Two regional water utilities are tendering for drone docks at dams and unmanned pumping stations. We'd supply an outdoor box that opens, launches and lands a small quadcopter, then shelters and recharges it, aircraft included. Think 100 a year. I want parts and labour under €6,000 each without the aircraft, so go easy on tooling and on extra drives.

The aircraft is a folding quadcopter we buy complete: 0.95 kg, about 115 mm tall, motors 328 mm apart at the front, 254 at the rear and 298 front to back, blades reaching 120 mm from each motor. Its pack is 15.4 V, 77 Wh, with a charging socket in the tail. We may clamp things to its arms but not alter it. It lands within 70 mm of where it aims. It must go from 20 to 90% charge in 45 minutes, also at -5 °C outside.

The dock bolts to a 1 m square concrete pad with M10 anchors. Keep it under 700 mm high shut and 1.6 m wide open, sensors included, and under 70 kg with the aircraft. It has to open under 24 kg of snow and work in a 24 m/s wind. Opening or closing may take 30 seconds. The public can reach it, so I want a stop button and no more than 150 N where the closing edges meet, over the last 50 mm. Shut, it should be IP54. The landing surface has to stand a 100 N push. Supply is 230 V and at most 400 W; after a power cut it must stay in contact for an hour and still close. The tender also says a technician with ordinary hand tools must be able to free the aircraft from a dead dock and change any electrical unit on site.

# The design

**What wind and snow ask of the roof**

The roof sets the drive, so I start there. At 24 m/s the wind pressure is 0.5 × 1.2 × 24² = 346 Pa. A single lid over a 760 by 780 mm base would stand upright in it and catch 346 × 1.2 × 0.59 m² = 245 N, about 0.37 m above its hinge: 90 N m. It would also stand over 900 mm high. Sliding halves would put rails outside the base, where ice packs them.

Two lids that swing outward each catch 122 N at 0.17 m, or 21 N m. Their weight, about 5.3 kg acting 0.14 m outside the hinge, adds 7 N m. Shut, 12 kg of snow and the lid's own weight act 0.17 m inside the hinge and also give about 30 N m. I design each lid for 30 N m. Open, the rims stand 782 mm apart; the blade tips span 568 mm, so a 70 mm landing error leaves 37 mm.

**One push rod per lid**

A motor on the hinge would need a large reducer and a brake to hold 30 N m. A bought lead-screw actuator locks itself and costs less. Its lower pin sits at mid-width, 30 mm above the ground; its upper pin is 150 mm from the hinge. The pins go from 321 to 521 mm apart, within the unit's 311 to 521.

The lever is 141 mm shut and only 74 mm open. The open lid therefore asks for 30 / 0.0744 = 403 N. The unit is rated 750 N and the controller limits it to 620 N, which gives 46 N m. At 16 mm/s the stroke takes 12.5 s.

The rod pushes at one end of the lid, 341 mm from the middle, because the aircraft needs the centre. That lies outside the hinges at ±240 mm, so the nearer hinge takes 620 × 581 / 480 = 750 N. On its 10 mm screw and 5 mm long polymer bush that is 15 N/mm². The end drive also twists the lid, so a 6 mm aluminium pad runs along the side stiffener from hinge to hinge.

**Rain down the rod slots**

While the lids are open, so are the slots the rods pass through. Each actuator therefore sits in a welded well that drains through the floor. Only its cable enters the electrics, through a sealing grommet.

**Catching the aircraft without motors**

Centring bars would add two drives and their guides. Four funnels do the job with none. Each arm gets a clamped leg, and a leg that lands in its funnel slides into a socket. The rear legs stand 198 mm apart, which limits the funnels; I make them 188 mm across and 20 mm deep. The slope is 20 / 81.5 = 0.25 against about 0.1 friction for a PTFE pad. A leg is caught up to about 80 mm off.

The deck is thermoformed from 4 mm ASA. An injection mould 625 mm square makes no sense for 100 parts a year, and sheet metal will not fold into funnels. The leg sockets stand in an aluminium drip pan, their centres about 30 mm from one of its walls, so the pan carries the landing.

**Charging through the feet**

Swapping packs needs a robot, and wireless charging puts a coil on the aircraft. I use gold-plated contacts in the feet, with leads to the pack's own socket. The pack holds 77 / 15.4 = 5 Ah, so 70% at 6.5 A takes 32 minutes. The front feet carry the current; the rear pair carries temperature and data. The contacts stay dead, and the lids open, until all four feet read correctly.

**Steel below, aluminium above**

At 100 a year and this price, the large metal parts are laser-cut and folded with no press tools. The base is mostly 1.5 mm DC01, welded round a frame of 20 × 15 × 1.5 tube that runs under the hatch's studs. Its weight is welcome there. On a lid it is not: 0.59 m² of skin and end walls weighs 3.2 kg in 2 mm 5052 and 7.0 kg in 1.5 mm steel. Two steel lids would use up most of the margin to 70 kg.

Hinge arms are 4 mm S355MC, which takes a bend radius of one thickness. Hinge bosses and locating pins are turned; legs and sockets are printed in ASA, and a sawn aluminium bar is glued into each leg as its tongue. Exposed edges of the large sheets are brushed by hand, which costs labour.

**The seam between the lids**

The left lid carries a gutter and closes first. The right lid's hollow seal then lands on the gutter's lip. It needs 20 N/m × 0.73 m = 15 N, less than the lid's weight gives at that edge. A pin and a tongue on the base guide each lid as it comes down, the tongue over the last 28 mm and the pin over the last 10. The upright seams at front and rear are only drained gutters.

**Power, climate and cables**

A 350 W supply gives 24 V, backed by two 12 V 7 Ah batteries. The 100 W heater and the 60 W cooler never run together, or the supply would be overloaded. A fan moves the base's air through a slot in the deck. A stop button drops two separate contacts in the motor supply.

Two looms cross the hinges, each through a grommet with one bore per cable. Two hoses drain the pan and the air box through the floor. They lie in bows, as do the fan and probe leads, so the hatch cover can be lifted while they are connected.

**Building it and getting back in**

The base is welded and painted, then fitted with its cooler, sockets and service devices. The actuators go down through their slots. The tray with the electrics is tested on the bench and lowered through the 560 × 540 hatch. Then come the lids, the hatch cover on twelve nuts and the deck on six screws. Service runs the same way backwards.

Each actuator's lower pin unscrews from outside. A dead lid can then be lifted far enough to reach its upper pin, the right lid first.

**Check against the brief**

- Pad: met, 760 × 854 mm over the feet on a pad 1,000 mm square, with slots for M10 anchors.
- Height shut and width open: met, about 595 mm of 700 over the wind cups, and 1,390 mm of 1,600 from the cups to the rain sensor.
- Mass: estimated at 60 kg; to be weighed.
- Snow and wind: opening is met by calculation, at most 403 N needed of 620. Closing in a gust is to be tested, as the rod has only 130 N in the last 15°.
- Time: 25 s at the rated speed, with the lids one after the other. The warning beforehand has to fit into the other 5 s; to be tested under load.
- Closing force: to be tested where the lids meet, missed along the front and rear rims near the hinges. In the last 15° the rod is limited to 130 N. That gives 130 × 0.15 / 0.365 = 53 N at the edge, plus about 25 N of weight. A hand nearer the hinge feels more: closer to it than (53 + 25) × 365 / 150 = 190 mm, over 150 N. An arm there is caught even before the last 15°, while the rod still has 620 N. The rim of each lid therefore needs a pressure-sensitive edge that stops and reverses the drive. Room for it has still to be found beside the seals, as the shut rim stands only 2 mm over the ledge; how far it must give while the lid stops, and its cable's way over the hinge, are to be worked out too. The model below has neither these edges, nor the longer leg clamps asked for under the 100 N push, nor the screws and plugs asked for under hand tools, nor the guarded drains asked for under IP54, and it can't be released without them.
- Stop button: met, on the front face; it cuts the motor supply through a relay and a contactor in series.
- Landing error: about 80 mm caught against 70; to be tested in flight. A heading error uses up some of it.
- Charging: 32 minutes by calculation; to be tested near 90%, where the current falls.
- Charging at -5 °C: to be tested. The lids are not insulated, 1.1 m² losing roughly 6 W/m²K, so holding 5 °C takes 66 of the heater's 100 W before the base's losses.
- 100 N push: to be tested on the deck between its sockets. A hard landing that puts as much on one leg at a slant could snap a printed tongue and tip the aircraft over with its blades turning: at worst it acts straight across a front foot, 59 mm below the clamp, and bends the 10 by 6 mm tongue with 5.9 N m. That is 98 N/mm², and ASA stands about 40. The tongue is therefore an aluminium bar, which yields at 240. It reaches 16 mm down into the leg, where it presses on the print with about 13 N/mm², or 21 if the load comes along the arm, and adds some 10 g to the aircraft over all four legs. The printed clamp is now the weak spot, as it grips only 10 mm of the bar. About the middle of that grip the load has 100 N × 64 mm = 6.4 N m, which presses on the print with about 39 N/mm² across the arm and 66 along it: the clamp doesn't stand it. It must grip about 20 mm, which brings the 66 down to about 16. Room for that has still to be found in the rear legs, where the bar would run into the contact's bore. Whether the longer clamp, its small screws and the aircraft's arm stand the load too is to be tested.
- 400 W: to be measured. The supply at full load and 88% efficiency draws 398 W, so there is no slack.
- IP54: to be tested at the upright seams, the weak spot against water, and missed at the drains. The wells' four 8 mm drains and the two drain pipes lead openly into the bay, where IP5X keeps out even a 1 mm wire. So do the 2 mm high gaps between the seals at the lids' four outer corners, which drain the ledge, and the 7 mm slits round the four 4 mm hinge arms, which drain the open lids. The drains and pipes need baffled plugs or fine mesh, and the gaps and slits need baffles that still let water out. The model has none of these yet.
- An hour without mains: 24 V × 7 Ah = 168 Wh against a load of roughly 40 W, and closing both lids adds only about 40 W × 25 s = 0.3 Wh; to be tested.
- Hand tools: the release is to be tried on a dead dock. Changing units is missed for the charging contacts, which are glued in and change together with the deck or the leg, and for the lamps, whose potted leads run from lamp to lamp. The contacts must be held by screws and have sealed plugs on their leads, since rain reaches them, and each lamp needs a sealed plug of its own, which adds to the cost. Still to be worked out are a fixing that clears the sockets' drains and the leads in the legs, plugs light enough for the aircraft, and room for the lamps' plugs in the lids' corners, where the cables of two lamps already meet.
- Cost: not costed, so the €6,000 isn't shown; prices of the bought units and hours for welding, brushing and assembly have to be added up before release. Passive centring, bought actuators, folded sheet and a single forming tool serve it.
- 100 a year: these processes suit it.

design.py (build123d, millimetres) builds the pieces and their assembly, and ends with product, the parts list, where each made piece names the folder of its shop programs. Its other words: bodies: what moves as one, the first standing still; joins: how the copies of a body hold; joints: a tree, each at 0 in the pose drawn; loops: pins that close a linkage; couples: gears, screws, belts and cables; cables: drawn only; order: each copy with the way it comes from, and how far; show: about six seconds of the product at work; bends: pressed aside as the other moves; carries: the load of its use; yearly: how many are made in a year; spec: the ratings, loads, sizes and flows of such a product; drives: what moves each axis. Part 1 of 4:

FILE: design.py
"""Clamshell drone dock with its quadcopter: a welded steel base, two aluminium lids on push rods, a centring deck with charging contacts."""

import math

from build123d import *


CUT = Mode.SUBTRACT
STEEL, ALU, PLATE = 1.5, 2, 3  # sheet of the base, of the lids and of the feet and tongues; all sheet bends at a radius of one thickness
EDGE_BREAK = 0.3  # brushed by hand on the sheets that a hand meets and the tumbler cannot take
CLEAR = {2.5: 2.9, 3: 3.4, 4: 4.5, 5: 5.5}  # clearance holes
CLINCH_HOLE = {3: 4.2, 4: 5.4}
STUD_HOLE, GROMMET_HOLE, PANEL_HOLE, BARREL_D = 7, 25, 16.2, 8

# Base
HALF_W, HALF_D = 380, 390
FLOOR, LEDGE = 15, 215
BILGE_X, BILGE_Z = 297, 42  # the cut-back lower corners
SHOULDER = 12  # chamfer under the swinging lids
RECESS_X, RECESS_Y, RECESS_T = 342, 248, 2  # the side recess that holds the hinges
HATCH, HATCH_R = (560, 540), 30  # opening under the deck
INSIDE_D, SOLE, CEILING = HALF_D - STEEL, FLOOR + STEEL, LEDGE - STEEL
FOOT_X, FOOT_W, FOOT_OUT, ANCHOR_OUT, ANCHOR_SLOT = 233, 68, 37, 17, (26, 12)  # slots for M10 anchors
TUBE = (20, 15, 1.5)  # inner frame
FRAME_Y, POST_X, TOP_RAIL_L = 282.5, 70, 720
RAIL_TOP = SOLE + TUBE[1]
RAIL_END_GAP = 0.5  # lets the shell come down over the floor rails
FLOOR_RAIL_L, CROSS_RAIL_L, POST_L = 2 * (INSIDE_D - RAIL_END_GAP), 2 * FOOT_X - TUBE[0], CEILING - TUBE[1] - RAIL_TOP
SIDE_RAIL_L = 2 * FRAME_Y - TUBE[0]
SLOT_X, ROD_SLOT, COLLAR_T, COLLAR_W = 220, (154, 54), 4, 4
LOOM_AT, LOOM_D, LOOM_LEAN = (324, 320), 15, 25
LOOM = [(6, -3.6, 2.6), (6, 3.6, 2.6), (4, 2.7, -3.4), (4, -2.7, -3.4)]  # the four cables to a lid: diameter, place in the bundle
GUIDE_X, PIN_Y, TONGUE_Y, TONGUE, TONGUE_FOOT = 34, 372, 364, (12, 38), (64, 8)
PIN_D, PIN_H, PIN_POINT, PIN_FLANGE = 6, 20, (2, 7), (19, 2)  # locating pin

# Front face
STOP_AT, BUTTON_AT = (0, 176), (-77, 176)
SOCKET_BAY, SOCKET_BAY_AT, SOCKET_DEPTH, SOCKET_PITCH, SOCKET_SCREWS = (126, 59), (-235, 66.5), 20, 64, 26
DOORWAY, DOORWAY_AT = (211, 133), (195.5, 103.5)
DOOR_GAP, DOOR_DEPTH, DOOR_ROD_D = 2, 16, 6
DOOR_SIZE = (DOORWAY[0] - 2 * DOOR_GAP, DOORWAY[1] - DOOR_GAP - 1)
DOOR_AT = (DOORWAY_AT[0], DOORWAY_AT[1] - DOORWAY[1] / 2 + 1 + DOOR_SIZE[1] / 2)
DOOR_PIVOT, LOCK_AT = (101, -381), (259, 100)
DRIP_AT, DRIP = (194, 192), (258, 14, 12)
HEEL_ROOM, SERVICE_DEPTH, JAMB_Y = 4, 93.5, -366
WINDOW, WINDOW_AT = (167, 108), (204.5, DOOR_AT[1])  # in the door frame
GASKET_T, GASKET_W, GASKET_SET = 12, 12, 8  # the frame's lip presses the door's foam down to two thirds
DOOR_LIP = (WINDOW[0] + 2, WINDOW[1] + 2, INSIDE_D + JAMB_Y - GASKET_SET)
GASKET_OUT, GASKET_IN = ([side + STEEL + s * GASKET_W for side in DOOR_LIP[:2]] for s in (1, -1))
CAM_T, CAM_HOLD, CAM_WING = 3, 5, (10, 12, 6.5)
SERVICE_BOX = (DOORWAY[0] + HEEL_ROOM + 2 * STEEL, DOORWAY[1] + 2 * STEEL)
SERVICE_X = DOORWAY_AT[0] - HEEL_ROOM / 2
DOOR_ROD_L, ROD_PLUG_H = 194, 3.5  # a rubber plug in the floor holds the rod up under the ledge
COVER, COVER_FOOT, COVER_SCREWS = (132, 104, 52), 15, (148, 80)  # cover behind the door
COVER_X = WINDOW_AT[0] - SERVICE_X
BREAKER_X, BREAKER_SIZE, BREAKER_RAIL, RAIL_SCREW = -10, (36, 82, 42), 80, 30
PANEL_BUTTONS, PORT_AT = [(46, 30), (46, 0)], (46, -30)
SERVICE_GROMMETS = [(60, 42), (60, -42), (46, 0)]

# Rear wall and floor
COOLER_AT, DUCT, COOLER_WINDOW, COOLER_SCREWS = (-195, 115), (210, 140, 62), (150, 96), (168, 108)
COOLER_PLATE, WEEP = (180, 120, 4), (12, 4)
FAN, FAN_THROAT, FAN_SHROUD = (80, 25), 76, (92, 8)
VENT_W, VENT_PITCH, INTAKE_ROWS, EXHAUST, EXHAUST_X = 6, 9, 8, (42, 12), 79
SOUNDER_AT = (-40, 175)
# The wet well that holds an actuator, from its rod slot down to the floor: its inside, seen from the front
WELL_Y, WELL_X, WELL_SOLE, WELL_LAP = 306, (-42, 163, 299), SOLE + PLATE, 4
WELL_ROOF = [(WELL_X[0], WELL_SOLE), (WELL_X[0], 77), (35, 156), (80, 156), (130, 203), (130, CEILING)]
WELL_FLOOR = [(WELL_X[2], CEILING), (WELL_X[2], 106), (WELL_X[1], 100), (WELL_X[1], WELL_SOLE)]
WELL_DRAINS, WELL_DRAIN_D, WELL_WELD_D, WELL_GROMMET_AT = [(60, 330), (140, 330)], 8, 18, (120, 110)
PIPES, PIPE, PIPE_L, PIPE_OUT = [(-282, 120), (-282, 233)], (10, 1), 30, 4  # take the deck's drain hoses through the floor
FLOOR_PLUGS, PLUG_HOLE = [(COOLER_AT[0], s * 320) for s in (-1, 1)], 8  # under the sockets and under the cooler's cold side
EARTH_AT, DOOR_EARTH_AT, COVER_EARTH_Z = (-115, -FRAME_Y), (165, 70), 25
HALL_AT, HALL_L = (74, 368), 20
FOAM_T, FOAM_R, SIDE_FOAM, FLOOR_FOAM = 8, 5, (480, 145), (440, 530)

# Deck
DECK, DECK_T, DECK_R, DECK_TOP = 625, 20, 20, 242
DECK_SHEET, DECK_WALL, DECK_EDGE_R, DECK_DRAFT = 4, 3.5, 4, 1.5  # the sheet thins as it is formed
DECK_SCREW_X, DECK_SCREW_Z, DECK_SCREW_HOLE = (-235, 0, 235), 230, 4
FUNNEL_D, FUNNEL_DEPTH, FUNNEL_BLEND, SEAT_HOLE = 188, 20, 25, 25
SEAT_D, SEAT_BORE, SEAT_DEPTH, SEAT_DRAIN = 36, 22, 10, 4  # the socket under a funnel
SEAT_Z = DECK_TOP - FUNNEL_DEPTH - SEAT_DEPTH
AIR_SLOT, AIR_Y = (108, 8), 233

# Hatch cover under the deck
DECK_SEAL, DECK_SEAL_SET = (10, 6), 4  # the studs' collars stop the cover with the foam squeezed by a third
COVER_Z, DECK_UNDER = LEDGE + DECK_SEAL_SET, DECK_TOP - DECK_WALL
HATCH_FLANGE_L, HATCH_PLAY, HATCH_STUD_L = 560, 0.5, 14
HATCH_STUD_X, HATCH_STUD_Y, HATCH_STUD_PITCH = 297, 288, 144
PAN, PAN_Y = (324, 312, 34), -18  # catches what runs down the funnels
PAN_FLOOR = COVER_Z - PAN[2] + ALU
PAN_SPIGOT_AT, SPIGOT_L, CONNECTOR_AT = (-145, PIPES[0][1]), 17, (60, 204)
AIR_BOX, AIR_SPIGOT_X, AIR_GASKET, AIR_GASKET_SET = (130, 104, 36), -45, (124, 26, 3), 2
AIR_WINDOW = (AIR_SLOT[0] + 2, AIR_SLOT[1] + 4)
AIR_BOX_Y, AIR_BOX_Z = AIR_Y + AIR_BOX[2] / 2, DECK_UNDER - AIR_GASKET_SET - AIR_BOX[1] / 2
BAY_FAN, BAY_FAN_THROAT, BAY_FAN_SCREWS, BAY_FAN_Z = (60, 15), 57, 50, 180
RETURN_AT, RETURN, PROBE_AT, PROBE_L = (0, -235), (50, 2, 9), (50, -235), 12  # the way back from the bay, and its thermometer
CONTACT_D, CONTACT_L, PLUNGER_D = 8, 14, 4  # sprung, in the floor of a socket

# Lids, sized as they lie shut: x from the middle of the dock, z from the rim
HINGE_X, HINGE_Z, HINGE_Y, RIM = 364, 190, 240, 217
LID_H, EAVE_Z, SIDE_H, RIM_FLANGE = 192, 186, 152, 42
ROOF_FALL = math.degrees(math.atan2(LID_H - EAVE_Z, BILGE_X))
LID_INSIDE = HALF_D - ALU
EDGE_X, EDGE_FLANGE = 2, 11  # meeting edge of the right lid
STEP_X, STEP, NECK_X, FLARE = 6, 20, -4, 7  # gutter of the left lid
STIFFENER, STIFFENER_Z, STIFFENER_SLOT = (42, 12), 31, 21
SIDE_SLOTS = [(-310, -252), (-170, -20), (20, 170), (252, 358)]  # the first is short, where the drive's torque comes in
END_SPAN, END_SLOTS, DRIVE_SLOTS = (14, HALF_W - ALU - STIFFENER[1]), [(19, 163), (205, 346)], [(19, 203)]
RIB_X, RIB_H, RIB_W, RIB_R = [(251, 81), (251, 103)], 132, 11, 30
STRIKE_X, STRIKE, STRIKE_Z, BUFFER_AT = 14, (72, 34), 8, (54, 366)
PIN_PLAY, TONGUE_PLAY, PIN_SWING, TONGUE_SWING = 1.5, 3, 2, 4  # each way; and how far the lid moves sideways as it comes down on them
BUFFER, MAGNET = (12, RIM + STRIKE_Z - LEDGE), (10, 5)
LAMP_AT, LAMP_SLOT, LAMP_SCREWS, LAMP_PLATE, LAMP_BOARD = (349, 104), (42, 6), (63, 12), (76, 22, 4), 1.6
LAMP_LEADS, LAMP_POTTING = 41, 5
SIDE_LAMP_Y = HALF_D - HALF_W + LAMP_AT[0]  # each corner of a lid has a lamp in both its walls
STRIP_LEGS, STRIP_L = (9, 16), 580
SEAL, SEAL_X, SEAL_WALL = (12, 16, 730), 12, 1  # hollow
END_SEAL, END_SEAL_X, SIDE_SEAL, RIM_CORNER = (7, 6, 4, 0.8), (14, 350), (4, 3), (28, 48)  # a lip inside each end wall, foam under the rim flange; the ledge drains between them
LOOM_CLIP_AT, CLIP_AXIS = (319, 99), 9.5
ANTENNA_AT, ANTENNA = (60, 255), (64, 30, 14)  # on the left roof: diameter, height, stud
WIND_AT, WIND_PCD, WIND_GASKET, WIND_SOCKET, WIND_PLUG_TURN = (167, 262), 68, 80, 12, 40
RAIN_AT, RAIN_BASE, RAIN_PCD, RAIN_D, RAIN_SOCKET = (154, 262), 100, 124, 140, 24
CAMERA_AT, CAMERA_MOUNT, CAMERA_SCREWS = (45, 322), (36, 12, 72), 52
FLAT_GASKET_T, FLAT_GASKET_SET = 2, 1.7  # under the sensors and the cooler
CUP_R, CUP_D, CUP_HEIGHT, CUP_TURN = 75, 58, 156, 57

# Hinges
ARM_T, ARM_LOBE, ARM_FOOT, ARM_SCREWS, ARM_SCREW_Y, ARM_SETTING = 4, 16, 54, (24, 18), 210, 1.5  # slots set the lid's height
NUT_PAD_T, NUT_PAD_W, HINGE_PAD_L, ROD_PAD_X = 6, 33, 748, (205, 265)  # tapped pads inside the stiffeners
BUSH_D, SHOULDER_D, SHOULDER_L = 12, 10, 12  # ISO 7379 shoulder screw 10 x M8
BOSS_Y, BOSS_L, BOSS_D, BOSS_NOSE, BOSS_BORE = 243.5, 22, 22, 16, 6
BOSS_NOSE_L, BOSS_SEAT = RECESS_Y + RECESS_T - BOSS_Y, SHOULDER_D + 0.02

# Push rods
ROD_Y, PIVOT_Z, ROD_D, EYE_D = 341, 30, 20, 8
ROD_PIN = (229, 38)  # on the lid
ROD_PIN_OPEN = (HINGE_X + RIM - HINGE_Z + ROD_PIN[1], HINGE_Z + HINGE_X - ROD_PIN[0])
ROD_OPEN = math.hypot(ROD_PIN_OPEN[0], ROD_PIN_OPEN[1] - PIVOT_Z)
ROD_SHUT = math.hypot(ROD_PIN[0], RIM + ROD_PIN[1] - PIVOT_Z)
ROD_ANGLE = math.degrees(math.atan2(ROD_PIN_OPEN[1] - PIVOT_Z, ROD_PIN_OPEN[0]))
STROKE = ROD_OPEN - ROD_SHUT
ROD_HOME, ROD_TRAVEL = 311, 210  # as bought: its outer limit switch ends the opening with the rod clear of the slot's collar; the buffers end the closing
BRACKET_T, BRACKET_TURN, BRACKET_SPAN, BRACKET_WEB, BRACKET_R = 5, 70, 54.5, 26, 16
BRACKET_SCREWS = [(ROD_PIN[0] + s * 15, 22) for s in (-1, 1)]
STIFFENER_Y = LID_INSIDE - STIFFENER[1]
SPACER_D, SPACER_BORE, SPACER_L = 14, 8.2, 19
LUG_T, LUG_GAP, LUG_TAB, LUG_HOLE = 4, 22, 20, EYE_D + 0.3
PIN_HEAD, PIN_THREAD, ROD_PIN_L, PIVOT_PIN_L = (13, 3), (6, 9), 50, 65  # low-head shoulder screws 8 x M6
WELD_NUT, PIVOT_HOLE = (11, 5, 0.5), 10  # DIN 929 M6: across flats, height, pilot
WELD_NUT_Y = ROD_Y - LUG_GAP / 2 - LUG_T
# Inside the actuator
GEAR_CASE, GUIDE_TUBE, TUBE_END, CAP_END, NUT_HOME, NUT_L, LEAD = (14, 46), (30, 34, 7), 292, 299, 48, 24, 3
IDLER_Z, MOTOR_Z, GEAR_RATIOS = 18, 37.5, (3, 10 / 3)
CAP_SCREWS, MOTOR_SCREWS, OWN_SCREW_L, ARMATURE, MOTOR_L = (21, 25), 17, 14, (9, 48), 60

# Equipment tray
TRAY, TRAY_LIP, TRAY_STUD_Y = (530, 520), 14, 240
TRAY_TOP = RAIL_TOP + STEEL
SUPPLY_AT, SUPPLY, SUPPLY_SCREWS = (182, -10), (115, 215, 30), (50, 150)
SUPPLY_PLATE, SUPPLY_PLATE_SCREWS = (115, 245), (60, 230)
BATTERY_AT, BATTERY, STRAP_W, STRAP_FOOT = (-174, 0), (65, 151, 94), 30, 18  # 12 V 7 Ah blocks, which come 1 over or under size
STRAP_HALF, STRAP_H, BATTERY_PAD_LEG = BATTERY[0] + DECK_SEAL_SET, BATTERY[2] + DECK_SEAL_SET, 30
STRAP_SCREWS, BATTERY_PLAY = 2 * STRAP_HALF + 24, 0.2
CLEAT, CLEAT_SCREWS, CLEAT_SETTING = (110, 18, 20), 80, 1  # slots let the cleats be pushed up to the blocks
CHARGER_AT, CHARGER = (145, 185), (130, 90, 50)
COMPUTER_AT, COMPUTER = (-10, 185), (120, 90, 40)
ROUTER_AT, ROUTER = (-160, 185), (100, 90, 30)
JACK_PITCH, JACK_Z, JACK_DEPTH = 18, 15, 6
BOARD_AT, BOARD, BOARD_R, BOARD_SCREWS, BOARD_LIFT = (12, -13), (160, 110, 1.6), 3, (75, 100), 6.5
PLUG_Y = 44
PLUGS = {**{name: (x, -PLUG_Y) for name, x in (("supply", -63), ("contactor", -53), ("left actuator", -40), ("left lamps", -27), ("wind", -14),
                                               ("stop", 14), ("power", 27), ("open", 37), ("shut", 47), ("right hall", 59))},
         **{name: (x, PLUG_Y) for name, x in (("left hall", -60), ("cooler", -45), ("fan", -33), ("computer", -21), ("sounder", -10),
                                              ("right actuator", 20), ("right lamps", 40), ("rain", 56))},
         "heater": (70, -24), "climate": (68, -6), "charger": (70, 24), "interlock": (-18, -26)}
DIN_Y, DIN_L, DIN_H, DIN_SCREW_X = -195, 420, 7.5, (-200, 0, 200)
WIRE_DUCT, WIRE_DUCTS, WIRE_DUCT_SCREWS = (200, 25, 25), [(12, -105), (12, 88)], 160
RAIL_UNITS = {"Terminals": (-165, (62, 56, 40)), "Contactor": (-105, (36, 85, 44)), "UPS": (-45, (56, 124, 95)), "Converter": (35, (52, 90, 34)),
              "Battery fuse": (85, (18, 78, 38)), "Climate sensor": (120, (26, 66, 28)), "Heater": (172, (56, 110, 30))}  # place along the rail, size

# Drone: x and y of each right motor, way and length of its arm, height of the arm, place of the leg along it
ARMS = {"front": (164, -198, -35, 165, 61, 42), "rear": (127, 100, 42, 145, 49, 38)}
DRONE_Y, LEG_DROP = 32, 16  # its datum lies so far behind the deck's middle, and above its feet
ARM_SECTION, MOTOR_CANT, POD_RISE = (9, 12, 4), 6, 3
BLADE_PIVOT, BLADE_Z = 11, 17.5
ROTOR_POSE = [(190, (88, -88)), (60, (-89, 93)), (180, (88, -55)), (55, (15, -59))]  # turn of each rotor, fold of its blades
HULL = [(-164, 44, 73, 84, 5), (-158, 66, 70, 87, 7), (-145, 80, 66, 90, 9), (-120, 86, 58, 92, 12), (-90, 80, 52, 93, 14),
        (-50, 68, 48, 93, 14), (-10, 62, 46, 94, 14), (16, 58, 48, 94, 12), (28, 46, 56, 86, 9)]  # y, width, bottom, top, corner
BELLY = [(-128, 46, 30, 72, 9), (-105, 60, 26, 72, 12), (-55, 62, 24, 72, 12), (0, 56, 26, 72, 12), (24, 44, 36, 72, 10)]
EYES = [((s * x, y, z), (s * 0.7, way, 0.15)) for x, y, z, way in ((31, -153, 79, -0.7), (20, 16, 86, 0.7)) for s in (1, -1)]
BATTERY_BAY, BATTERY_LATCH = (-19, 19, -105, 30, 38, 76), (-19.7, 19.7, 10, 14, 58, 70)
NOSE_SEAM = [(-44, -132), (-18, -153), (18, -153), (44, -132)]
RTK_Y, RTK_Z, GIMBAL_AT = -72, 95, (0, -162, 43)
CLAMP, CLAMP_BELOW, CLAMP_GAP, CLAMP_SCREW_Z = (20, 22, 32), 18, 0.6, (10, -12.5)
POST_D, SLEEVE_D, SLEEVE_H, POST_TONGUE, TONGUE_ROOT, LEAD_Z = 17, 20, 26, (10, 6, 10), 16, 18  # the tongue is a metal bar with its root in the leg
PAD_T, PAD_CHAMFER, FOOT_HEAD, FOOT_SHANK, FOOT_SUNK = 5, 2.5, (12, 2), (8, 16), 1  # the contact in a foot stands back from the pad that slides
CHARGE_PLUG, CHARGE_PLUG_Z = (22, 12, 9), 47  # in the battery's tail


# ---------------------------------------------------------------- shared features

def folded(points, t):
    """Section of a folded sheet: the points run along one face, the metal lies to their left."""
    corners = [Vector(*p) for p in points]
    ways = [(b - a).normalized() for a, b in zip(corners, corners[1:])]
    left = [Vector(-w.Y, w.X) for w in ways]
    edges = [Edge.make_line(corners[k], corners[k] + left[k] * t) for k in (0, -1)]
    for side in (0, t):
        last = corners[0] + left[0] * side
        for k in range(1, len(ways)):
            turn = math.atan2(ways[k - 1].cross(ways[k]).Z, ways[k - 1].dot(ways[k]))
            back = (2 * t if turn > 0 else t) * math.tan(abs(turn) / 2)
            start, end = corners[k] - ways[k - 1] * back + left[k - 1] * side, corners[k] + ways[k] * back + left[k] * side
            edges += [Edge.make_line(last, start), Edge.make_tangent_arc(start, ways[k - 1], end)]
            last = end
        edges.append(Edge.make_line(last, corners[-1] + left[-1] * side))
    return Face(Wire.combine(edges)[0])


def at_y(y):
    """Sketch plane in x and z; it extrudes toward -y."""
    return Plane.XZ.offset(-y)


def on(point, way, across=None):
    """The place with its z along way."""
    return Location(Plane(point, x_dir=across, z_dir=way))


def block(x0, x1, y0, y1, z0, z1, mode=Mode.ADD):
    with Locations(((x0 + x1) / 2, (y0 + y1) / 2, (z0 + z1) / 2)):
        Box(abs(x1 - x0), abs(y1 - y0), abs(z1 - z0), mode=mode)


def rounds(axis, centres, d, a, b, mode=Mode.ADD):
    """Cylinders along an axis from a to b; a centre is given in the other two coordinates."""
    middle = (a + b) / 2
    spots = [{"x": (middle, u, v), "y": (u, middle, v), "z": (u, v, middle)}[axis] for u, v in centres]
    with Locations(*spots):
        Cylinder(d / 2, abs(b - a), rotation={"x": (0, 90, 0), "y": (90, 0, 0), "z": (0, 0, 0)}[axis], mode=mode)


def holes(axis, centres, d, a, b):
    rounds(axis, centres, d, a, b, CUT)


def turned(profile, mode=Mode.ADD):
    """A profile of (radius, z) revolved about z."""
    revolve(Face(Wire.make_polygon([(r, 0, z) for r, z in profile])), Axis.Z, mode=mode)


def grid(centre, size):
    return [(centre[0] + i * size[0] / 2, centre[1] + j * size[1] / 2) for i in (-1, 1) for j in (-1, 1)]


def ring(centre, d, count, start=0):
    turns = [math.radians(start + 360 * k / count) for k in range(count)]
    return [(centre[0] + d / 2 * math.cos(a), centre[1] + d / 2 * math.sin(a)) for a in turns]


def pan(length, width, depth, t):
    """A tray with four flanges toward +z. The corner seams and reliefs, drawn open, are welded shut"""
    relief = 2.5 * t
    for plane, span, run in ((Plane.XZ, length, width), (Plane.YZ, width, length)):
        section = folded([(-span / 2, depth), (-span / 2, 0), (span / 2, 0), (span / 2, depth)], t)
        extrude(plane * section, run / 2 - relief, both=True)
    for s in (-1, 1):
        block(s * length / 2, s * (length / 2 - t), t + 0.2 - width / 2, width / 2 - t - 0.2, relief, depth)
        block(t + 0.2 - length / 2, length / 2 - t - 0.2, s * width / 2, s * (width / 2 - t), relief, depth)


def cut_edges(sheet):
    """Where a sheet's two faces, followed round its bends, end; round holes, which fittings fill, are left out."""
    sharing = {}
    for face in sheet.faces():
        for edge in face.edges():
            sharing.setdefault(edge, []).append(face)
    skin = list(sheet.faces().sort_by(SortBy.AREA)[-2:])
    for face in skin:
        for edge in face.edges():
            skin += [other for other in sharing[edge] if other not in skin and other.normal_at(edge @ 0.5).dot(face.normal_at(edge @ 0.5)) > 0.999]
    return [edge for edge, faces in sharing.items() if not edge.is_closed and sum(face in skin for face in faces) == 1]


def brushed(sheet, edge_break, seam=lambda edge: False):
    """The sheet with its cut edges broken, but for those that lie in a seam; with 0, as it leaves the laser and the brake."""
    with BuildPart() as piece:
        add(sheet)
        if edge_break:
            chamfer([edge for edge in cut_edges(piece.part) if not seam(edge)], edge_break)
    return piece.part


ORIGIN = [(0, 0)]
UP, DOWN, FORE, AFT, X_WAY = (0, 0, 1), (0, 0, -1), (0, -1, 0), (0, 1, 0), (1, 0, 0)


# ---------------------------------------------------------------- base weldment

HALL_SPOTS = [(s * HALL_AT[0], HALL_AT[1]) for s in (1, -1)]


def make_base_shell(edge_break=EDGE_BREAK):
    """Front wall, ledge and rear wall in one U."""
    with BuildPart() as shell:
        with BuildSketch(Plane.YZ):
            add(folded([(HALF_D, FLOOR), (HALF_D, LEDGE), (-HALF_D, LEDGE), (-HALF_D, FLOOR)], STEEL))
        extrude(amount=HALF_W, both=True)
        with BuildSketch(Plane.XZ):
            edge, bend = HALF_W - SHOULDER, 2.5 * STEEL
            Polygon((BILGE_X, FLOOR), (HALF_W, FLOOR), (HALF_W, BILGE_Z), align=None)
            Polygon((HALF_W, LEDGE - SHOULDER), (HALF_W, LEDGE), (edge, LEDGE), (edge, LEDGE - bend), (edge + bend, LEDGE - bend), align=None)
            mirror(about=Plane.YZ)
        extrude(amount=HALF_D, both=True, mode=CUT)
        with BuildSketch(Plane.XY.offset(CEILING)):
            RectangleRounded(*HATCH, HATCH_R)
            with PolarLocations(0, 2):
                with Locations((RECESS_X + 25, 0)):
                    RectangleRounded(50, 2 * RECESS_Y, RECESS_T)
                with Locations((SLOT_X, ROD_Y)):
                    SlotOverall(*ROD_SLOT)
                with Locations(LOOM_AT):
                    Circle(GROMMET_HOLE / 2)
                with Locations((GUIDE_X, PIN_Y)):
                    Circle(PIN_D / 2 + 0.15)
                with Locations((GUIDE_X, -TONGUE_Y)):
                    Rectangle(TONGUE[0] + 0.4, PLATE + 0.4)
            with Locations(*HALL_SPOTS):
                Circle(BARREL_D / 2)
        extrude(amount=STEEL, mode=CUT)
        with BuildSketch(at_y(-INSIDE_D)):
            with Locations(DOORWAY_AT):
                Rectangle(*DOORWAY)
            with Locations(SOCKET_BAY_AT):
                Rectangle(*SOCKET_BAY)
            for centre, d in ((STOP_AT, 22.3), (BUTTON_AT, PANEL_HOLE), ((0, PIVOT_Z), PIVOT_HOLE)):  # IEC 60947-5-1 holes, and the pivot pin
                with Locations(centre):
                    Circle(d / 2)
        extrude(amount=STEEL, mode=CUT)
        with BuildSketch(at_y(HALF_D)):  # the cooler's intake before its fan and its outlets at both sides, weep holes and sounder
            with Locations(COOLER_AT):
                for row in range(INTAKE_ROWS):
                    z = (row - (INTAKE_ROWS - 1) / 2) * VENT_PITCH
                    with Locations((0, z)):
                        SlotOverall(round(2 * math.sqrt((FAN_THROAT / 2 - VENT_W / 2) ** 2 - z ** 2)) + VENT_W, VENT_W)
                with GridLocations(2 * EXHAUST_X, VENT_PITCH, 2, EXHAUST[1]):
                    SlotOverall(EXHAUST[0], VENT_W)
                with Locations((0, STEEL + (WEEP[1] - DUCT[1]) / 2)):
                    with GridLocations(DUCT[0] - 40, 0, 2, 1):
                        SlotOverall(*WEEP)
            for centre, d in ((SOUNDER_AT, 22.3), ((0, PIVOT_Z), PIVOT_HOLE)):
                with Locations(centre):
                    Circle(d / 2)
        extrude(amount=STEEL, mode=CUT)
    return brushed(shell.part, edge_break)


BILGE = math.atan2(BILGE_Z - FLOOR, HALF_W - BILGE_X)


def bilge_z(x):
    """Height of the tub's inner face on its slope."""
    return FLOOR + (x - BILGE_X) * math.tan(BILGE) + STEEL / math.cos(BILGE)


def make_base_tub(edge_break=EDGE_BREAK):
    """Floor, slopes and the four corner walls."""
    side = [(BILGE_X, FLOOR), (HALF_W, BILGE_Z), (HALF_W, LEDGE - SHOULDER), (HALF_W - SHOULDER + 1, LEDGE - 1)]
    with BuildPart() as tub:
        with BuildSketch(Plane.XZ):
            add(folded([(-x, z) for x, z in side[::-1]] + side, STEEL))
        extrude(amount=INSIDE_D, both=True)
        with BuildSketch(Plane.XZ):
            z = bilge_z(RECESS_X)
            Polygon((RECESS_X, z), (RECESS_X + 10 * math.sin(BILGE), z - 10 * math.cos(BILGE)), (HALF_W + 5, FLOOR), (HALF_W + 5, LEDGE), (RECESS_X, LEDGE), align=None)
            mirror(about=Plane.YZ)
        extrude(amount=RECESS_Y, both=True, mode=CUT)
        holes("z", PIPES, PIPE[0] + 0.1, FLOOR, SOLE)  # the deck's drains
        holes("z", [(s * x, s * y) for x, y in WELL_DRAINS for s in (1, -1)], WELL_WELD_D, FLOOR, SOLE)  # welded all round to the wells' bottoms
        holes("z", [*FLOOR_PLUGS, DOOR_PIVOT], PLUG_HOLE, FLOOR, SOLE)  # weep holes, and the door rod's way in
    return brushed(tub.part, edge_break, seam=lambda edge: abs(edge.center().Y) > INSIDE_D - EDGE_BREAK)  # its ends are welded into the shell and carry the feet


def make_recess_wall(edge_break=EDGE_BREAK):
    out, bend = HALF_W - STEEL, RECESS_X + RECESS_T
    with BuildPart() as wall:
        with BuildSketch():
            add(folded([(out, -RECESS_Y), (RECESS_X, -RECESS_Y), (RECESS_X, RECESS_Y), (out, RECESS_Y)], RECESS_T))
        extrude(amount=CEILING)
        with BuildSketch(Plane.XZ):
            knee = LEDGE - SHOULDER - 1
            Polygon((RECESS_X - 5, 0), (out, 0), (out, bilge_z(out) + 1), (out - 2, bilge_z(out - 2) + 0.1), (bend + 0.5, bilge_z(bend + 0.5) + 0.1),
                    (RECESS_X - 5, bilge_z(bend + 0.5) + 0.1), align=None)
            Polygon((out, knee), (out, CEILING), (out - CEILING + knee, CEILING), align=None)
        extrude(amount=RECESS_Y + RECESS_T, both=True, mode=CUT)
        holes("y", [(HINGE_X, HINGE_Z)], BOSS_NOSE + 0.2, -HALF_D, HALF_D)
    return brushed(wall.part, edge_break, seam=lambda edge: edge.length < RECESS_Y or edge.center().Z > BILGE_Z)  # a hand meets only its lower edge


def make_hinge_boss():
    with BuildPart() as boss:
        turned([(0, 0), (BOSS_NOSE / 2 - 0.5, 0), (BOSS_NOSE / 2, 0.5), (BOSS_NOSE / 2, BOSS_NOSE_L), (BOSS_D / 2, BOSS_NOSE_L),
                (BOSS_D / 2, BOSS_L - 0.5), (BOSS_D / 2 - 0.5, BOSS_L), (0, BOSS_L)])
        bore = BOSS_SEAT / 2
        turned([(0, 0), (bore + 0.5, 0), (bore, 0.5), (bore, BOSS_BORE), (4, BOSS_BORE), (4, BOSS_L), (0, BOSS_L)], CUT)  # tapped M8
    return boss.part


def frame_tube(length):
    with BuildPart() as tube:
        with BuildSketch():
            RectangleRounded(TUBE[0], TUBE[1], 2)
            RectangleRounded(TUBE[0] - 2 * TUBE[2], TUBE[1] - 2 * TUBE[2], 0.5, mode=CUT)
        extrude(amount=length / 2, both=True)
        holes("x", ORIGIN, 3, 0, TUBE[0])  # vent for welding
    return tube.part


def make_floor_rail():
    return frame_tube(FLOOR_RAIL_L)


def make_cross_rail():
    return frame_tube(CROSS_RAIL_L)


def make_top_rail():
    return frame_tube(TOP_RAIL_L)


def make_side_rail():
    """Between the top rails, under the hatch's side studs"""
    return frame_tube(SIDE_RAIL_L)


def make_frame_post():
    return frame_tube(POST_L)


def make_foot():
    with BuildPart() as foot:
        with BuildSketch(Plane.YZ):
            add(folded([(-FOOT_OUT, 0), (PLATE, 0), (PLATE, FLOOR)], PLATE))
        extrude(amount=FOOT_W / 2, both=True)
        fillet(foot.edges().filter_by(Axis.Z).group_by(Axis.Y)[0], 12)
        with BuildSketch():
            with Locations((0, -ANCHOR_OUT)):
                SlotOverall(*ANCHOR_SLOT)
        extrude(amount=PLATE, mode=CUT)
    return foot.part


def make_slot_collar():
    with BuildPart() as collar:
        with BuildSketch():
            SlotOverall(ROD_SLOT[0] + 2 * COLLAR_W, ROD_SLOT[1] + 2 * COLLAR_W)
            SlotOverall(*ROD_SLOT, mode=CUT)
        extrude(amount=COLLAR_T)
    return collar.part


def make_guide_tongue():
    half, high = TONGUE[0] / 2, TONGUE[1]
    with BuildPart() as tongue:
        with BuildSketch():
            Polygon((-half, -STEEL), (half, -STEEL), (half, high - 4), (half - 3, high), (3 - half, high), (-half, high - 4), align=None)
            with Locations((0, -STEEL)):  # welded under the ledge
                Rectangle(*TONGUE_FOOT, align=(Align.CENTER, Align.MAX))
        extrude(amount=PLATE / 2, both=True)
    return tongue.part


LUG_YS = [ROD_Y + s * (LUG_GAP + LUG_T) / 2 for s in (1, -1)]


def make_lug_plate():
    """The drained bottom of a well. Its slots place the lugs, and it carries their thrust to the walls and the floor"""
    with BuildPart() as plate:
        with BuildSketch():
            with Locations((WELL_X[0] - WELL_LAP, INSIDE_D)):
                Rectangle(WELL_X[1] - WELL_X[0] + 2 * WELL_LAP, INSIDE_D - WELL_Y + STEEL + WELL_LAP, align=(Align.MIN, Align.MAX))
            with Locations(*[(0, y) for y in LUG_YS]):
                Rectangle(LUG_TAB + 0.2, LUG_T + 0.2, mode=CUT)
            with Locations(*WELL_DRAINS):
                Circle(WELL_DRAIN_D / 2, mode=CUT)
        extrude(amount=PLATE)
    return plate.part


def make_actuator_lug():
    drop = PIVOT_Z - WELL_SOLE
    with BuildPart() as lug:
        with BuildSketch():
            Circle(10)
            Polygon((-9, 4), (-17, -drop), (17, -drop), (9, 4), align=None)
            with Locations((0, -drop)):
                Rectangle(LUG_TAB, PLATE - 0.5, align=(Align.CENTER, Align.MAX))
            Circle(LUG_HOLE / 2, mode=CUT)
        extrude(amount=LUG_T / 2, both=True)
    return lug.part


SOCKETS = [(s * SOCKET_PITCH / 2, 0) for s in (-1, 1)]
SOCKET_HOLES = [p for centre in SOCKETS for p in grid(centre, (SOCKET_SCREWS, SOCKET_SCREWS))]


def make_socket_box():
    with BuildPart() as box:
        pan(SOCKET_BAY[0] + 2 * STEEL, SOCKET_BAY[1] + 2 * STEEL, SOCKET_DEPTH, STEEL)
        holes("z", SOCKETS, 24, 0, STEEL)
        holes("z", SOCKET_HOLES, CLINCH_HOLE[3], 0, STEEL)
    return box.part


COVER_HOLES = grid((COVER_X, 0), COVER_SCREWS)
BREAKER_HOLES = [(BREAKER_X + s * RAIL_SCREW, 0) for s in (-1, 1)]


def make_service_box():
    with BuildPart() as box:
        pan(*SERVICE_BOX, SERVICE_DEPTH, STEEL)
        holes("z", COVER_HOLES + BREAKER_HOLES, CLINCH_HOLE[4], 0, STEEL)
        holes("z", SERVICE_GROMMETS, GROMMET_HOLE, 0, STEEL)
        holes("y", [(DOOR_PIVOT[0] - SERVICE_X, SERVICE_DEPTH - INSIDE_D - DOOR_PIVOT[1])], DOOR_ROD_D + 0.3, -SERVICE_BOX[1], SERVICE_BOX[1])
    return box.part


def make_door_frame():
    """Closes the service box behind the door's heel"""
    with BuildPart() as frame:
        with BuildSketch():
            Rectangle(DOORWAY[0] + HEEL_ROOM, DOORWAY[1])
            with Locations((COVER_X, WINDOW_AT[1] - DOORWAY_AT[1])):
                RectangleRounded(*WINDOW, 2, mode=CUT)
        extrude(amount=STEEL)
    return frame.part


def make_door_lip():
    """Half of the rim round the frame's window"""
    x, y = DOOR_LIP[0] / 2 + STEEL, DOOR_LIP[1] / 2 + STEEL
    with BuildPart() as lip:
        with BuildSketch():
            add(folded([(STEEL - x, -y), (x, -y), (x, y)], STEEL))
        extrude(amount=DOOR_LIP[2])
    return lip.part


def make_door_gasket():
    """A closed ring on the door, over the middle of the lip"""
    with BuildPart() as gasket:
        with BuildSketch():
            RectangleRounded(*GASKET_OUT, FOAM_R)
            RectangleRounded(*GASKET_IN, FOAM_R, mode=CUT)
        extrude(amount=GASKET_T)
    return gasket.part


def make_drip_rail(edge_break=EDGE_BREAK):
    with BuildPart() as rail:
        with BuildSketch(Plane.YZ):
            add(folded([(0, 0), (-DRIP[1], 0), (-DRIP[1], -DRIP[2])], STEEL))
        extrude(amount=DRIP[0] / 2, both=True)
    return brushed(rail.part, edge_break, seam=lambda edge: edge.center().Y > -EDGE_BREAK)


COOLER_HOLES = grid((0, 0), COOLER_SCREWS)


def make_cooler_duct():
    """Keeps the cooler's hot side and the rain that comes through its vents out of the base."""
    with BuildPart() as duct:
        pan(*DUCT, STEEL)
        block(-COOLER_WINDOW[0] / 2, COOLER_WINDOW[0] / 2, -COOLER_WINDOW[1] / 2, COOLER_WINDOW[1] / 2, 0, STEEL, CUT)
        holes("z", COOLER_HOLES, CLINCH_HOLE[4], 0, STEEL)
    return duct.part


def make_cooler_gasket():
    with BuildPart() as gasket:
        with BuildSketch():
            RectangleRounded(*COOLER_PLATE[:2], 3)
            Rectangle(*COOLER_WINDOW, mode=CUT)
            with Locations(*COOLER_HOLES):
                Circle(CLEAR[4] / 2, mode=CUT)
        extrude(amount=FLAT_GASKET_T)
    return gasket.part


def make_rod_well():
    """The wall between a well and the electrics; only the actuator's cable passes it. y is the height."""
    roof = [(x - WELL_LAP, z + WELL_LAP if WELL_SOLE < z < CEILING else z) for x, z in WELL_ROOF]
    floor = [(x + WELL_LAP, z - WELL_LAP if WELL_SOLE < z < CEILING else z) for x, z in WELL_FLOOR]
    with BuildPart() as well:
        with BuildSketch():
            Polygon(*(roof + floor)[::-1], align=None)
            with Locations(WELL_GROMMET_AT):
                Circle(GROMMET_HOLE / 2, mode=CUT)
        extrude(amount=STEEL)
    return well.part


def well_strip(points):
    with BuildPart() as strip:
        with BuildSketch(at_y(INSIDE_D)):
            add(folded(points, STEEL))
        extrude(amount=INSIDE_D - WELL_Y)
        chamfer(strip.edges().filter_by(Axis.X).group_by(Axis.Z)[-1].group_by(Axis.Y)[-1], STEEL)  # clears the shell's bend
    return strip.part


def make_well_roof():
    return well_strip(WELL_ROOF)


def make_well_floor():
    return well_strip(WELL_FLOOR)


def round_tube(d, wall, length):
    with BuildPart() as tube:
        rounds("z", ORIGIN, d, -length / 2, length / 2)
        holes("z", ORIGIN, d - 2 * wall, -length / 2, length / 2)
    return tube.part


def make_drain_pipe():
    return round_tube(*PIPE, PIPE_L)


# ---------------------------------------------------------------- on the base

def arm_place(end, side):
    """Under a drone motor, at the drone's datum, with x outward along its arm."""
    x, y, way = ARMS[end][:3]
    return Pos(side * x, y, 0) * Rot(0, 0, way if side > 0 else 180 - way)


CORNERS = [(end, side) for end in ARMS for side in (1, -1)]
ON_DECK = Pos(0, DRONE_Y, SEAT_Z + LEG_DROP)
LEGS = [ON_DECK * arm_place(end, side) * Pos(-ARMS[end][5], 0, -LEG_DROP) for end, side in CORNERS]
LEG_SPOTS = [tuple(leg.position)[:2] for leg in LEGS]
FUNNEL_SLOPE = math.atan2(FUNNEL_DEPTH, (FUNNEL_D - SEAT_HOLE) / 2)
SKIRT_LEAN = math.tan(math.radians(DECK_DRAFT))


def funnel_z(radius, under=0):
    """Height on a funnel's face, or on a face so far under it; the deck's top is DECK_T."""
    return DECK_T - (FUNNEL_D / 2 - radius) * math.tan(FUNNEL_SLOPE) - under / math.cos(FUNNEL_SLOPE)


def funnel(under=0):
    """All that lies over a funnel's face, or over a face so far under it. The tip is rounded inside the socket's hole."""
    top, tip = DECK_T - under, SEAT_HOLE / 2 - 3
    brim = FUNNEL_D / 2 + under * math.tan(FUNNEL_SLOPE / 2)
    with BuildPart() as bowl:
        with BuildSketch(Plane.XZ) as section:
            Polygon((0, funnel_z(tip, under)), (tip, funnel_z(tip, under)), (brim, top), (brim + 4, top), (brim + 4, top + 1), (0, top + 1), align=None)
            fillet(section.vertices().sort_by_distance((brim, top))[0], FUNNEL_BLEND - under)
            fillet(section.vertices().sort_by_distance((tip, funnel_z(tip, under)))[0], 2 * DECK_SHEET)
        revolve(axis=Axis.Z)
    return bowl.part


def deck_body(under=0, beyond=0):
    """All that lies under the deck's face, or under a face so far inside it, from beyond the skirt's edge."""
    bowl, grow = funnel(under), beyond * SKIRT_LEAN - under
    with BuildPart() as body:
        with BuildSketch(Plane.XY.offset(-beyond)):
            RectangleRounded(DECK + 2 * grow, DECK + 2 * grow, DECK_R + grow)
        extrude(amount=beyond + DECK_T - under, taper=DECK_DRAFT)
        fillet(body.edges().group_by(Axis.Z)[-1], DECK_EDGE_R - under)
        with Locations(*LEG_SPOTS):
            add(bowl, mode=CUT)
    return body.part


def skirt(x, inward=0):
    """Where a screw enters the rear skirt, looking out of it."""
    z = DECK_SCREW_Z - DECK_TOP + DECK_T
    return on((x, DECK / 2 - z * SKIRT_LEAN, z), (0, 1, SKIRT_LEAN), X_WAY) * Pos(0, 0, -inward)


SKIRT_SCREWS = [Rot(0, 0, turn) * skirt(x) for turn in (0, 180) for x in DECK_SCREW_X]


def make_deck():
    """A formed shell. A leg that lands in its funnel slides down into the socket; the slot lets warmed or cooled air into the bay."""
    beyond = 2 * DECK_WALL
    outside, inside = deck_body(0, beyond), deck_body(DECK_WALL, beyond + 1)
    with BuildPart() as deck:
        add(outside)
        add(inside, mode=CUT)
        with BuildSketch():  # the skirt is trimmed
            Rectangle(DECK + 10, DECK + 10)
            Rectangle(DECK - 4 * DECK_R, DECK - 4 * DECK_R, mode=CUT)
        extrude(amount=-beyond, mode=CUT)
        holes("z", LEG_SPOTS, SEAT_HOLE, -beyond, DECK_T)
        with BuildSketch(Plane.XY.offset(DECK_T)):
            with Locations((0, AIR_Y)):
                SlotOverall(*AIR_SLOT)
        extrude(amount=-DECK_WALL, mode=CUT)
        with Locations(*SKIRT_SCREWS):
            Cylinder(DECK_SCREW_HOLE / 2, 3 * DECK_WALL, mode=CUT)
    return deck.part


def make_leg_socket():
    """Glued under a funnel, it stands in the drip pan and takes a leg's weight. z = 0 is its floor."""
    bore, neck, out, foot = SEAT_BORE / 2, SEAT_HOLE / 2 - 0.1, SEAT_D / 2, PAN_FLOOR - SEAT_Z
    rise, room = DECK_TOP - DECK_T - SEAT_Z, CONTACT_D / 2 + 4
    with BuildPart() as socket:
        turned([(room, foot), (out, foot), (out, rise + funnel_z(out, DECK_WALL)), (neck, rise + funnel_z(neck, DECK_WALL)), (neck, SEAT_DEPTH),
                (bore + 0.5, SEAT_DEPTH), (bore, SEAT_DEPTH - 0.5), (bore, 0), (CONTACT_D / 2 + 0.1, 0), (CONTACT_D / 2 + 0.1, 4 - CONTACT_L), (room, -CONTACT_L)])
        holes("z", ring((0, 0), SEAT_BORE - SEAT_DRAIN - 1, 4, 45), SEAT_DRAIN, foot, 0)
        with BuildSketch(Plane.YZ):  # lets the water and the contact's lead out
            Polygon((-3, foot), (3, foot), (3, foot + 8), (0, foot + 11), (-3, foot + 8), align=None)
        extrude(amount=out, both=True, mode=CUT)
    return socket.part


HATCH_STUDS = [*[(s * HATCH_STUD_X, k * HATCH_STUD_PITCH) for s in (-1, 1) for k in range(-2, 3)], (0, HATCH_STUD_Y), (0, -HATCH_STUD_Y)]
FLANGE_IN = DECK_WALL + HATCH_PLAY  # from the skirt's face to the flange behind it


def make_hatch_cover():
    """Shuts the base and carries the deck on four flanges that lean like its skirt; z = 0 is its underside"""
    high = DECK_UNDER - COVER_Z - 0.1
    foot = DECK / 2 - FLANGE_IN + (DECK_TOP - DECK_T - COVER_Z) * SKIRT_LEAN
    top, flat = foot - high * SKIRT_LEAN, foot - 2 * ALU / math.tan(math.radians(45 - DECK_DRAFT / 2))
    with BuildPart() as cover:
        with BuildSketch():
            RectangleRounded(2 * flat, 2 * flat, 6)
        extrude(amount=ALU)
        for plane in (Plane.XZ, Plane.YZ):
            extrude(plane * folded([(-top, high), (-foot, 0), (foot, 0), (top, high)], ALU), HATCH_FLANGE_L / 2, both=True)
        with BuildSketch():
            with Locations((0, PAN_Y)):
                RectangleRounded(PAN[0] - 2 * ALU, PAN[1] - 2 * ALU, 2)
            with Locations((0, AIR_Y - ALU / 2)):
                Rectangle(AIR_BOX[0] + 0.2, AIR_BOX[2] + ALU + 0.2)
            for centres, d in ((HATCH_STUDS, STUD_HOLE), ([RETURN_AT], RETURN[0] - 2 * RETURN[1]), ([PROBE_AT], BARREL_D)):
                with Locations(*centres):
                    Circle(d / 2)
        extrude(amount=ALU, mode=CUT)
        with Locations(*[Pos(0, 0, DECK_TOP - DECK_T - COVER_Z) * screw * Pos(0, 0, -FLANGE_IN - ALU / 2) for screw in SKIRT_SCREWS]):
            Cylinder(CLINCH_HOLE[3] / 2, 2 * ALU, mode=CUT)
    return cover.part


def make_drip_pan():
    """Lies under the four sockets and drains by a hose"""
    with BuildPart() as tray:
        pan(*PAN, ALU)
        holes("z", [(PAN_SPIGOT_AT[0], PAN_SPIGOT_AT[1] - PAN_Y)], PIPE[0] + 0.1, 0, ALU)
        holes("x", [(CONNECTOR_AT[0] - PAN_Y, CONNECTOR_AT[1] - COVER_Z + PAN[2])], PANEL_HOLE, PAN[0] / 2 - ALU, PAN[0] / 2)
    return tray.part

def make_air_box():
    """Leads the fan's air to the deck's slot, and the rain that falls through the slot to a drain. y is the height"""
    with BuildPart() as box:
        pan(*AIR_BOX, ALU)
        with BuildSketch(at_y(AIR_BOX[1] / 2)):
            with Locations((0, AIR_BOX[2] / 2)):
                SlotOverall(*AIR_WINDOW)
        extrude(amount=ALU, mode=CUT)
        holes("y", [(AIR_SPIGOT_X, AIR_BOX[2] / 2)], PIPE[0] + 0.1, -AIR_BOX[1] / 2, ALU - AIR_BOX[1] / 2)
    return box.part


BAY_FAN_HOLES = grid((0, BAY_FAN_Z - AIR_BOX_Z), (BAY_FAN_SCREWS, BAY_FAN_SCREWS))


def make_fan_plate():
    """Closes the air box"""
    with BuildPart() as plate:
        with BuildSketch():
            Rectangle(*AIR_BOX[:2])
            for centres, d in (([(0, BAY_FAN_Z - AIR_BOX_Z)], BAY_FAN_THROAT), (BAY_FAN_HOLES, CLINCH_HOLE[4])):
                with Locations(*centres):
                    Circle(d / 2, mode=CUT)
        extrude(amount=ALU)
    return plate.part


def make_air_gasket():
    """Between the air box and the deck"""
    with BuildPart() as gasket:
        with BuildSketch():
            RectangleRounded(*AIR_GASKET[:2], FOAM_R)
            RectangleRounded(*AIR_WINDOW, FOAM_R, mode=CUT)
        extrude(amount=AIR_GASKET[2])
    return gasket.part


def make_drain_spigot():
    return round_tube(*PIPE, SPIGOT_L)


def make_return_collar():
    """Keeps water on the cover out of the return opening"""
    return round_tube(*RETURN)


def make_locating_pin():
    r = PIN_D / 2
    with BuildPart() as pin:
        turned([(0, -STEEL - PIN_FLANGE[1]), (PIN_FLANGE[0] / 2, -STEEL - PIN_FLANGE[1]), (PIN_FLANGE[0] / 2, -STEEL),  # welded under the ledge
                (r, -STEEL), (r, PIN_H - PIN_POINT[1]), (PIN_POINT[0] / 2, PIN_H), (0, PIN_H)])
    return pin.part


def make_door():
    lock = (LOCK_AT[0] - DOOR_AT[0], DOOR_AT[1] - LOCK_AT[1])
    with BuildPart() as door:
        pan(*DOOR_SIZE, DOOR_DEPTH, STEEL)
        with BuildSketch():
            with Locations(lock):  # 19 mm double-flat lock hole
                Circle(9.6)
                Rectangle(16.2, 20, mode=Mode.INTERSECT)
        extrude(amount=STEEL, mode=CUT)
        holes("y", [(DOOR_PIVOT[0] - DOOR_AT[0], DOOR_PIVOT[1] + HALF_D)], DOOR_ROD_D + 0.3, -DOOR_SIZE[1], DOOR_SIZE[1])
    return door.part


def make_door_rod():
    with BuildPart() as rod:
        rounds("z", ORIGIN, DOOR_ROD_D, -DOOR_ROD_L / 2, DOOR_ROD_L / 2)
        chamfer(rod.edges().filter_by(GeomType.CIRCLE), 1)
    return rod.part


def make_lock_cam():
    """The bent wing rides up on the door frame and draws the door in"""
    half, reach, (wing, run, rise) = 9, WINDOW_AT[0] + WINDOW[0] / 2 + CAM_HOLD - LOCK_AT[0], CAM_WING
    with BuildPart() as cam:
        with BuildSketch():
            Circle(half)
            with Locations((0, 1)):
                Rectangle(reach, 2 * half - 2, align=(Align.MIN, Align.CENTER))
            Rectangle(7.2, 7.2, mode=CUT)
        extrude(amount=CAM_T)
        with BuildSketch(Plane.YZ.offset(reach - wing)):
            add(folded([(-half - run, rise), (-half, 0), (0, 0)], CAM_T))
        extrude(amount=wing)
    return cam.part


def make_service_cover():
    """Hides the live terminals; breaker, surge protector, lid buttons and service port come through."""
    half, high = COVER[0] / 2, COVER[2]
    with BuildPart() as cover:
        with BuildSketch(Plane.XZ):
            with Locations((COVER_X, 0)):
                add(folded([(-half - COVER_FOOT, 0), (STEEL - half, 0), (STEEL - half, high - STEEL), (half - STEEL, high - STEEL), (half - STEEL, 0), (half + COVER_FOOT, 0)], STEEL))
        extrude(amount=COVER[1] / 2, both=True)
        holes("z", COVER_HOLES, CLEAR[4], 0, STEEL)
        block(BREAKER_X - 37, BREAKER_X + 37, -23, 23, high - STEEL, high, CUT)
        holes("z", PANEL_BUTTONS + [PORT_AT], PANEL_HOLE, high - STEEL, high)
    return cover.part


def foam_panel(size):
    with BuildPart() as panel:
        with BuildSketch():
            RectangleRounded(*size, FOAM_R)
        extrude(amount=FOAM_T)
    return panel.part


def make_side_insulation():
    return foam_panel(SIDE_FOAM)


def make_floor_insulation():
    return foam_panel(FLOOR_FOAM)


def unit_holes(centre, size):
    """Screws in the two flanges of a boxed unit."""
    return grid(centre, (size[0] - 30, size[1] + 12))


UNIT_HOLES = [p for unit in ((CHARGER_AT, CHARGER), (COMPUTER_AT, COMPUTER), (ROUTER_AT, ROUTER)) for p in unit_holes(*unit)]
DIN_HOLES = [(x, DIN_Y) for x in DIN_SCREW_X]
WIRE_DUCT_HOLES = [(x + s * WIRE_DUCT_SCREWS / 2, y) for x, y in WIRE_DUCTS for s in (-1, 1)]
STRAP_HOLES = [(BATTERY_AT[0] + s * STRAP_SCREWS / 2, BATTERY_AT[1]) for s in (-1, 1)]
CLEAT_Y = BATTERY[1] / 2 + BATTERY_PLAY
CLEAT_HOLES = grid(BATTERY_AT, (CLEAT_SCREWS, 2 * CLEAT_Y + CLEAT[1] + 2))
SHEET_HOLES = STRAP_HOLES + CLEAT_HOLES + grid(SUPPLY_AT, SUPPLY_PLATE_SCREWS)
TRAY_NUTS = UNIT_HOLES + DIN_HOLES + WIRE_DUCT_HOLES + SHEET_HOLES
TRAY_STUDS = grid((0, 0), (2 * FOOT_X, 2 * TRAY_STUD_Y))
BOARD_HOLES = [(i * BOARD_SCREWS[0], j * BOARD_SCREWS[1] / 2) for i in (-1, 0, 1) for j in (-1, 1)]
STANDOFFS = [(BOARD_AT[0] + x, BOARD_AT[1] + y) for x, y in BOARD_HOLES]


def make_equipment_tray():
    half = TRAY[0] / 2
    with BuildPart() as tray:
        with BuildSketch(Plane.XZ):
            add(folded([(-half, TRAY_LIP), (-half, -STEEL), (half, -STEEL), (half, TRAY_LIP)], STEEL))
        extrude(amount=TRAY[1] / 2, both=True)
        for centres, d in ((TRAY_NUTS, CLINCH_HOLE[4]), (TRAY_STUDS, STUD_HOLE), (STANDOFFS, CLINCH_HOLE[3]), (grid(SUPPLY_AT, SUPPLY_SCREWS), 10)):
            holes("z", centres, d, -STEEL, 0)
    return tray.part


def make_supply_plate():
    """Lets the power supply, whose threads are underneath, be changed from above."""
    with BuildPart() as plate:
        with BuildSketch():
            RectangleRounded(*SUPPLY_PLATE, 5)
            with Locations(*grid((0, 0), SUPPLY_SCREWS), *grid((0, 0), SUPPLY_PLATE_SCREWS)):
                Circle(CLEAR[4] / 2, mode=CUT)
        extrude(amount=STEEL)
    return plate.part


def make_battery_strap():
    half = STRAP_HALF
    with BuildPart() as strap:
        with BuildSketch(Plane.XZ):
            add(folded([(-half - STRAP_FOOT, 0), (-half, 0), (-half, STRAP_H), (half, STRAP_H), (half, 0), (half + STRAP_FOOT, 0)], STEEL))
        extrude(amount=STRAP_W / 2, both=True)
        holes("z", [(s * STRAP_SCREWS / 2, 0) for s in (-1, 1)], CLEAR[4], 0, STEEL)
    return strap.part


def make_battery_cleat():
    length, foot, high = CLEAT
    with BuildPart() as cleat:
        with BuildSketch(Plane.YZ):
            add(folded([(0, high), (0, 0), (foot, 0)], STEEL))
        extrude(amount=length / 2, both=True)
        with BuildSketch():
            with Locations(*[(s * CLEAT_SCREWS / 2, foot / 2 + 1) for s in (-1, 1)]):
                SlotCenterToCenter(2 * CLEAT_SETTING, CLEAR[4], rotation=90)
        extrude(amount=STEEL, mode=CUT)
    return cleat.part


def make_controller_board():
    with BuildPart() as board:
        with BuildSketch():
            RectangleRounded(BOARD[0], BOARD[1], BOARD_R)
            with Locations(*BOARD_HOLES):
                Circle(1.6, mode=CUT)
        extrude(amount=BOARD[2])
    return board.part


# ---------------------------------------------------------------- lids

ROOF = Pos(0, 0, LID_H) * Rot(0, ROOF_FALL, 0)  # z = 0 is the roof's outer face
WIND_HOLES, RAIN_HOLES = ring(WIND_AT, WIND_PCD, 4, 45), ring(RAIN_AT, RAIN_PCD, 6, 30)
LID_SIDE = [(HALF_W - RIM_FLANGE, 0), (HALF_W, 0), (HALF_W, SIDE_H), (BILGE_X, EAVE_Z)]


def roof_z(x):
    return LID_H - x * math.tan(math.radians(ROOF_FALL))


def lamp_window():
    with BuildSketch() as window:
        SlotOverall(*LAMP_SLOT, rotation=90)
        with GridLocations(*LAMP_SCREWS[::-1], 2, 2):
            Circle(CLEAR[2.5] / 2)
    return window.sketch


def lid_shell(edge, corner_x, corner_y, roof_holes):
    """Rim flange, side, slope, roof and meeting edge in one section; the edge stops short of the end walls' own."""
    tip, slit, window = HALF_W - RIM_FLANGE, ARM_T / 2 + 1.5, lamp_window()
    with BuildPart() as shell:
        with BuildSketch(Plane.XZ):
            add(folded(LID_SIDE + edge, ALU))
        extrude(amount=LID_INSIDE, both=True)
        with BuildSketch():
            Polygon((tip, LID_INSIDE - RIM_CORNER[1]), (tip + RIM_CORNER[0], LID_INSIDE), (tip, LID_INSIDE), align=None)
            mirror(about=Plane.XZ)
        extrude(amount=ALU, mode=CUT)
        for s in (-1, 1):
            block(-STEP, corner_x, s * corner_y, s * HALF_D, SIDE_H, LID_H, CUT)
            block(tip, HALF_W, s * HINGE_Y - slit, s * HINGE_Y + slit, 0, 2.5 * ALU, CUT)  # for the hinge arm; it also drains the open lid
        with BuildSketch(Plane.YZ.offset(HALF_W)):
            with Locations((SIDE_LAMP_Y, LAMP_AT[1]), (-SIDE_LAMP_Y, LAMP_AT[1])):
                add(window)
        extrude(amount=-ALU, mode=CUT)
        with BuildSketch(Plane(ROOF)):
            for centres, d in roof_holes:
                with Locations(*centres):
                    Circle(d / 2)
        extrude(amount=-ALU, mode=CUT)
    return shell.part


def make_right_lid_shell(edge_break=EDGE_BREAK):
    edge = [(EDGE_X, roof_z(EDGE_X)), (EDGE_X, LID_H - EDGE_FLANGE)]
    shell = lid_shell(edge, EDGE_X + 2.5 * ALU, HALF_D - EDGE_FLANGE - 0.2, [([RAIN_AT], RAIN_BASE + 1), (RAIN_HOLES, CLEAR[3])])
    return brushed(shell, edge_break)


def mitre(root, outward, sideways):
    """Carries the gutter's flared lip on into a corner."""
    flare = (Vector(-1, 0, 0) + outward).normalized()
    near, far = root + flare * ALU, root + flare * FLARE * math.sqrt(2)
    extrude(Face(Wire.make_polygon([near, far, far + sideways * (FLARE - 1)])), ALU, dir=(Vector(-1, 0, 0) - outward).normalized())


def make_left_lid_shell(edge_break=EDGE_BREAK):
    neck, end = LID_H - STEP, HALF_D - STEP - ALU - 0.2
    edge = [(STEP_X, roof_z(STEP_X)), (STEP_X, neck), (NECK_X, neck), (NECK_X - FLARE, neck + FLARE)]
    plain = lid_shell(edge, STEP_X + 2.5 * ALU, end, [([WIND_AT], 16), (WIND_HOLES, CLEAR[4]), ([ANTENNA_AT], PANEL_HOLE)])
    with BuildPart() as shell:
        add(plain)
        for s in (-1, 1):
            mitre(Vector(NECK_X, s * end, neck), Vector(UP), Vector(0, s, 0))
    return brushed(shell.part, edge_break)
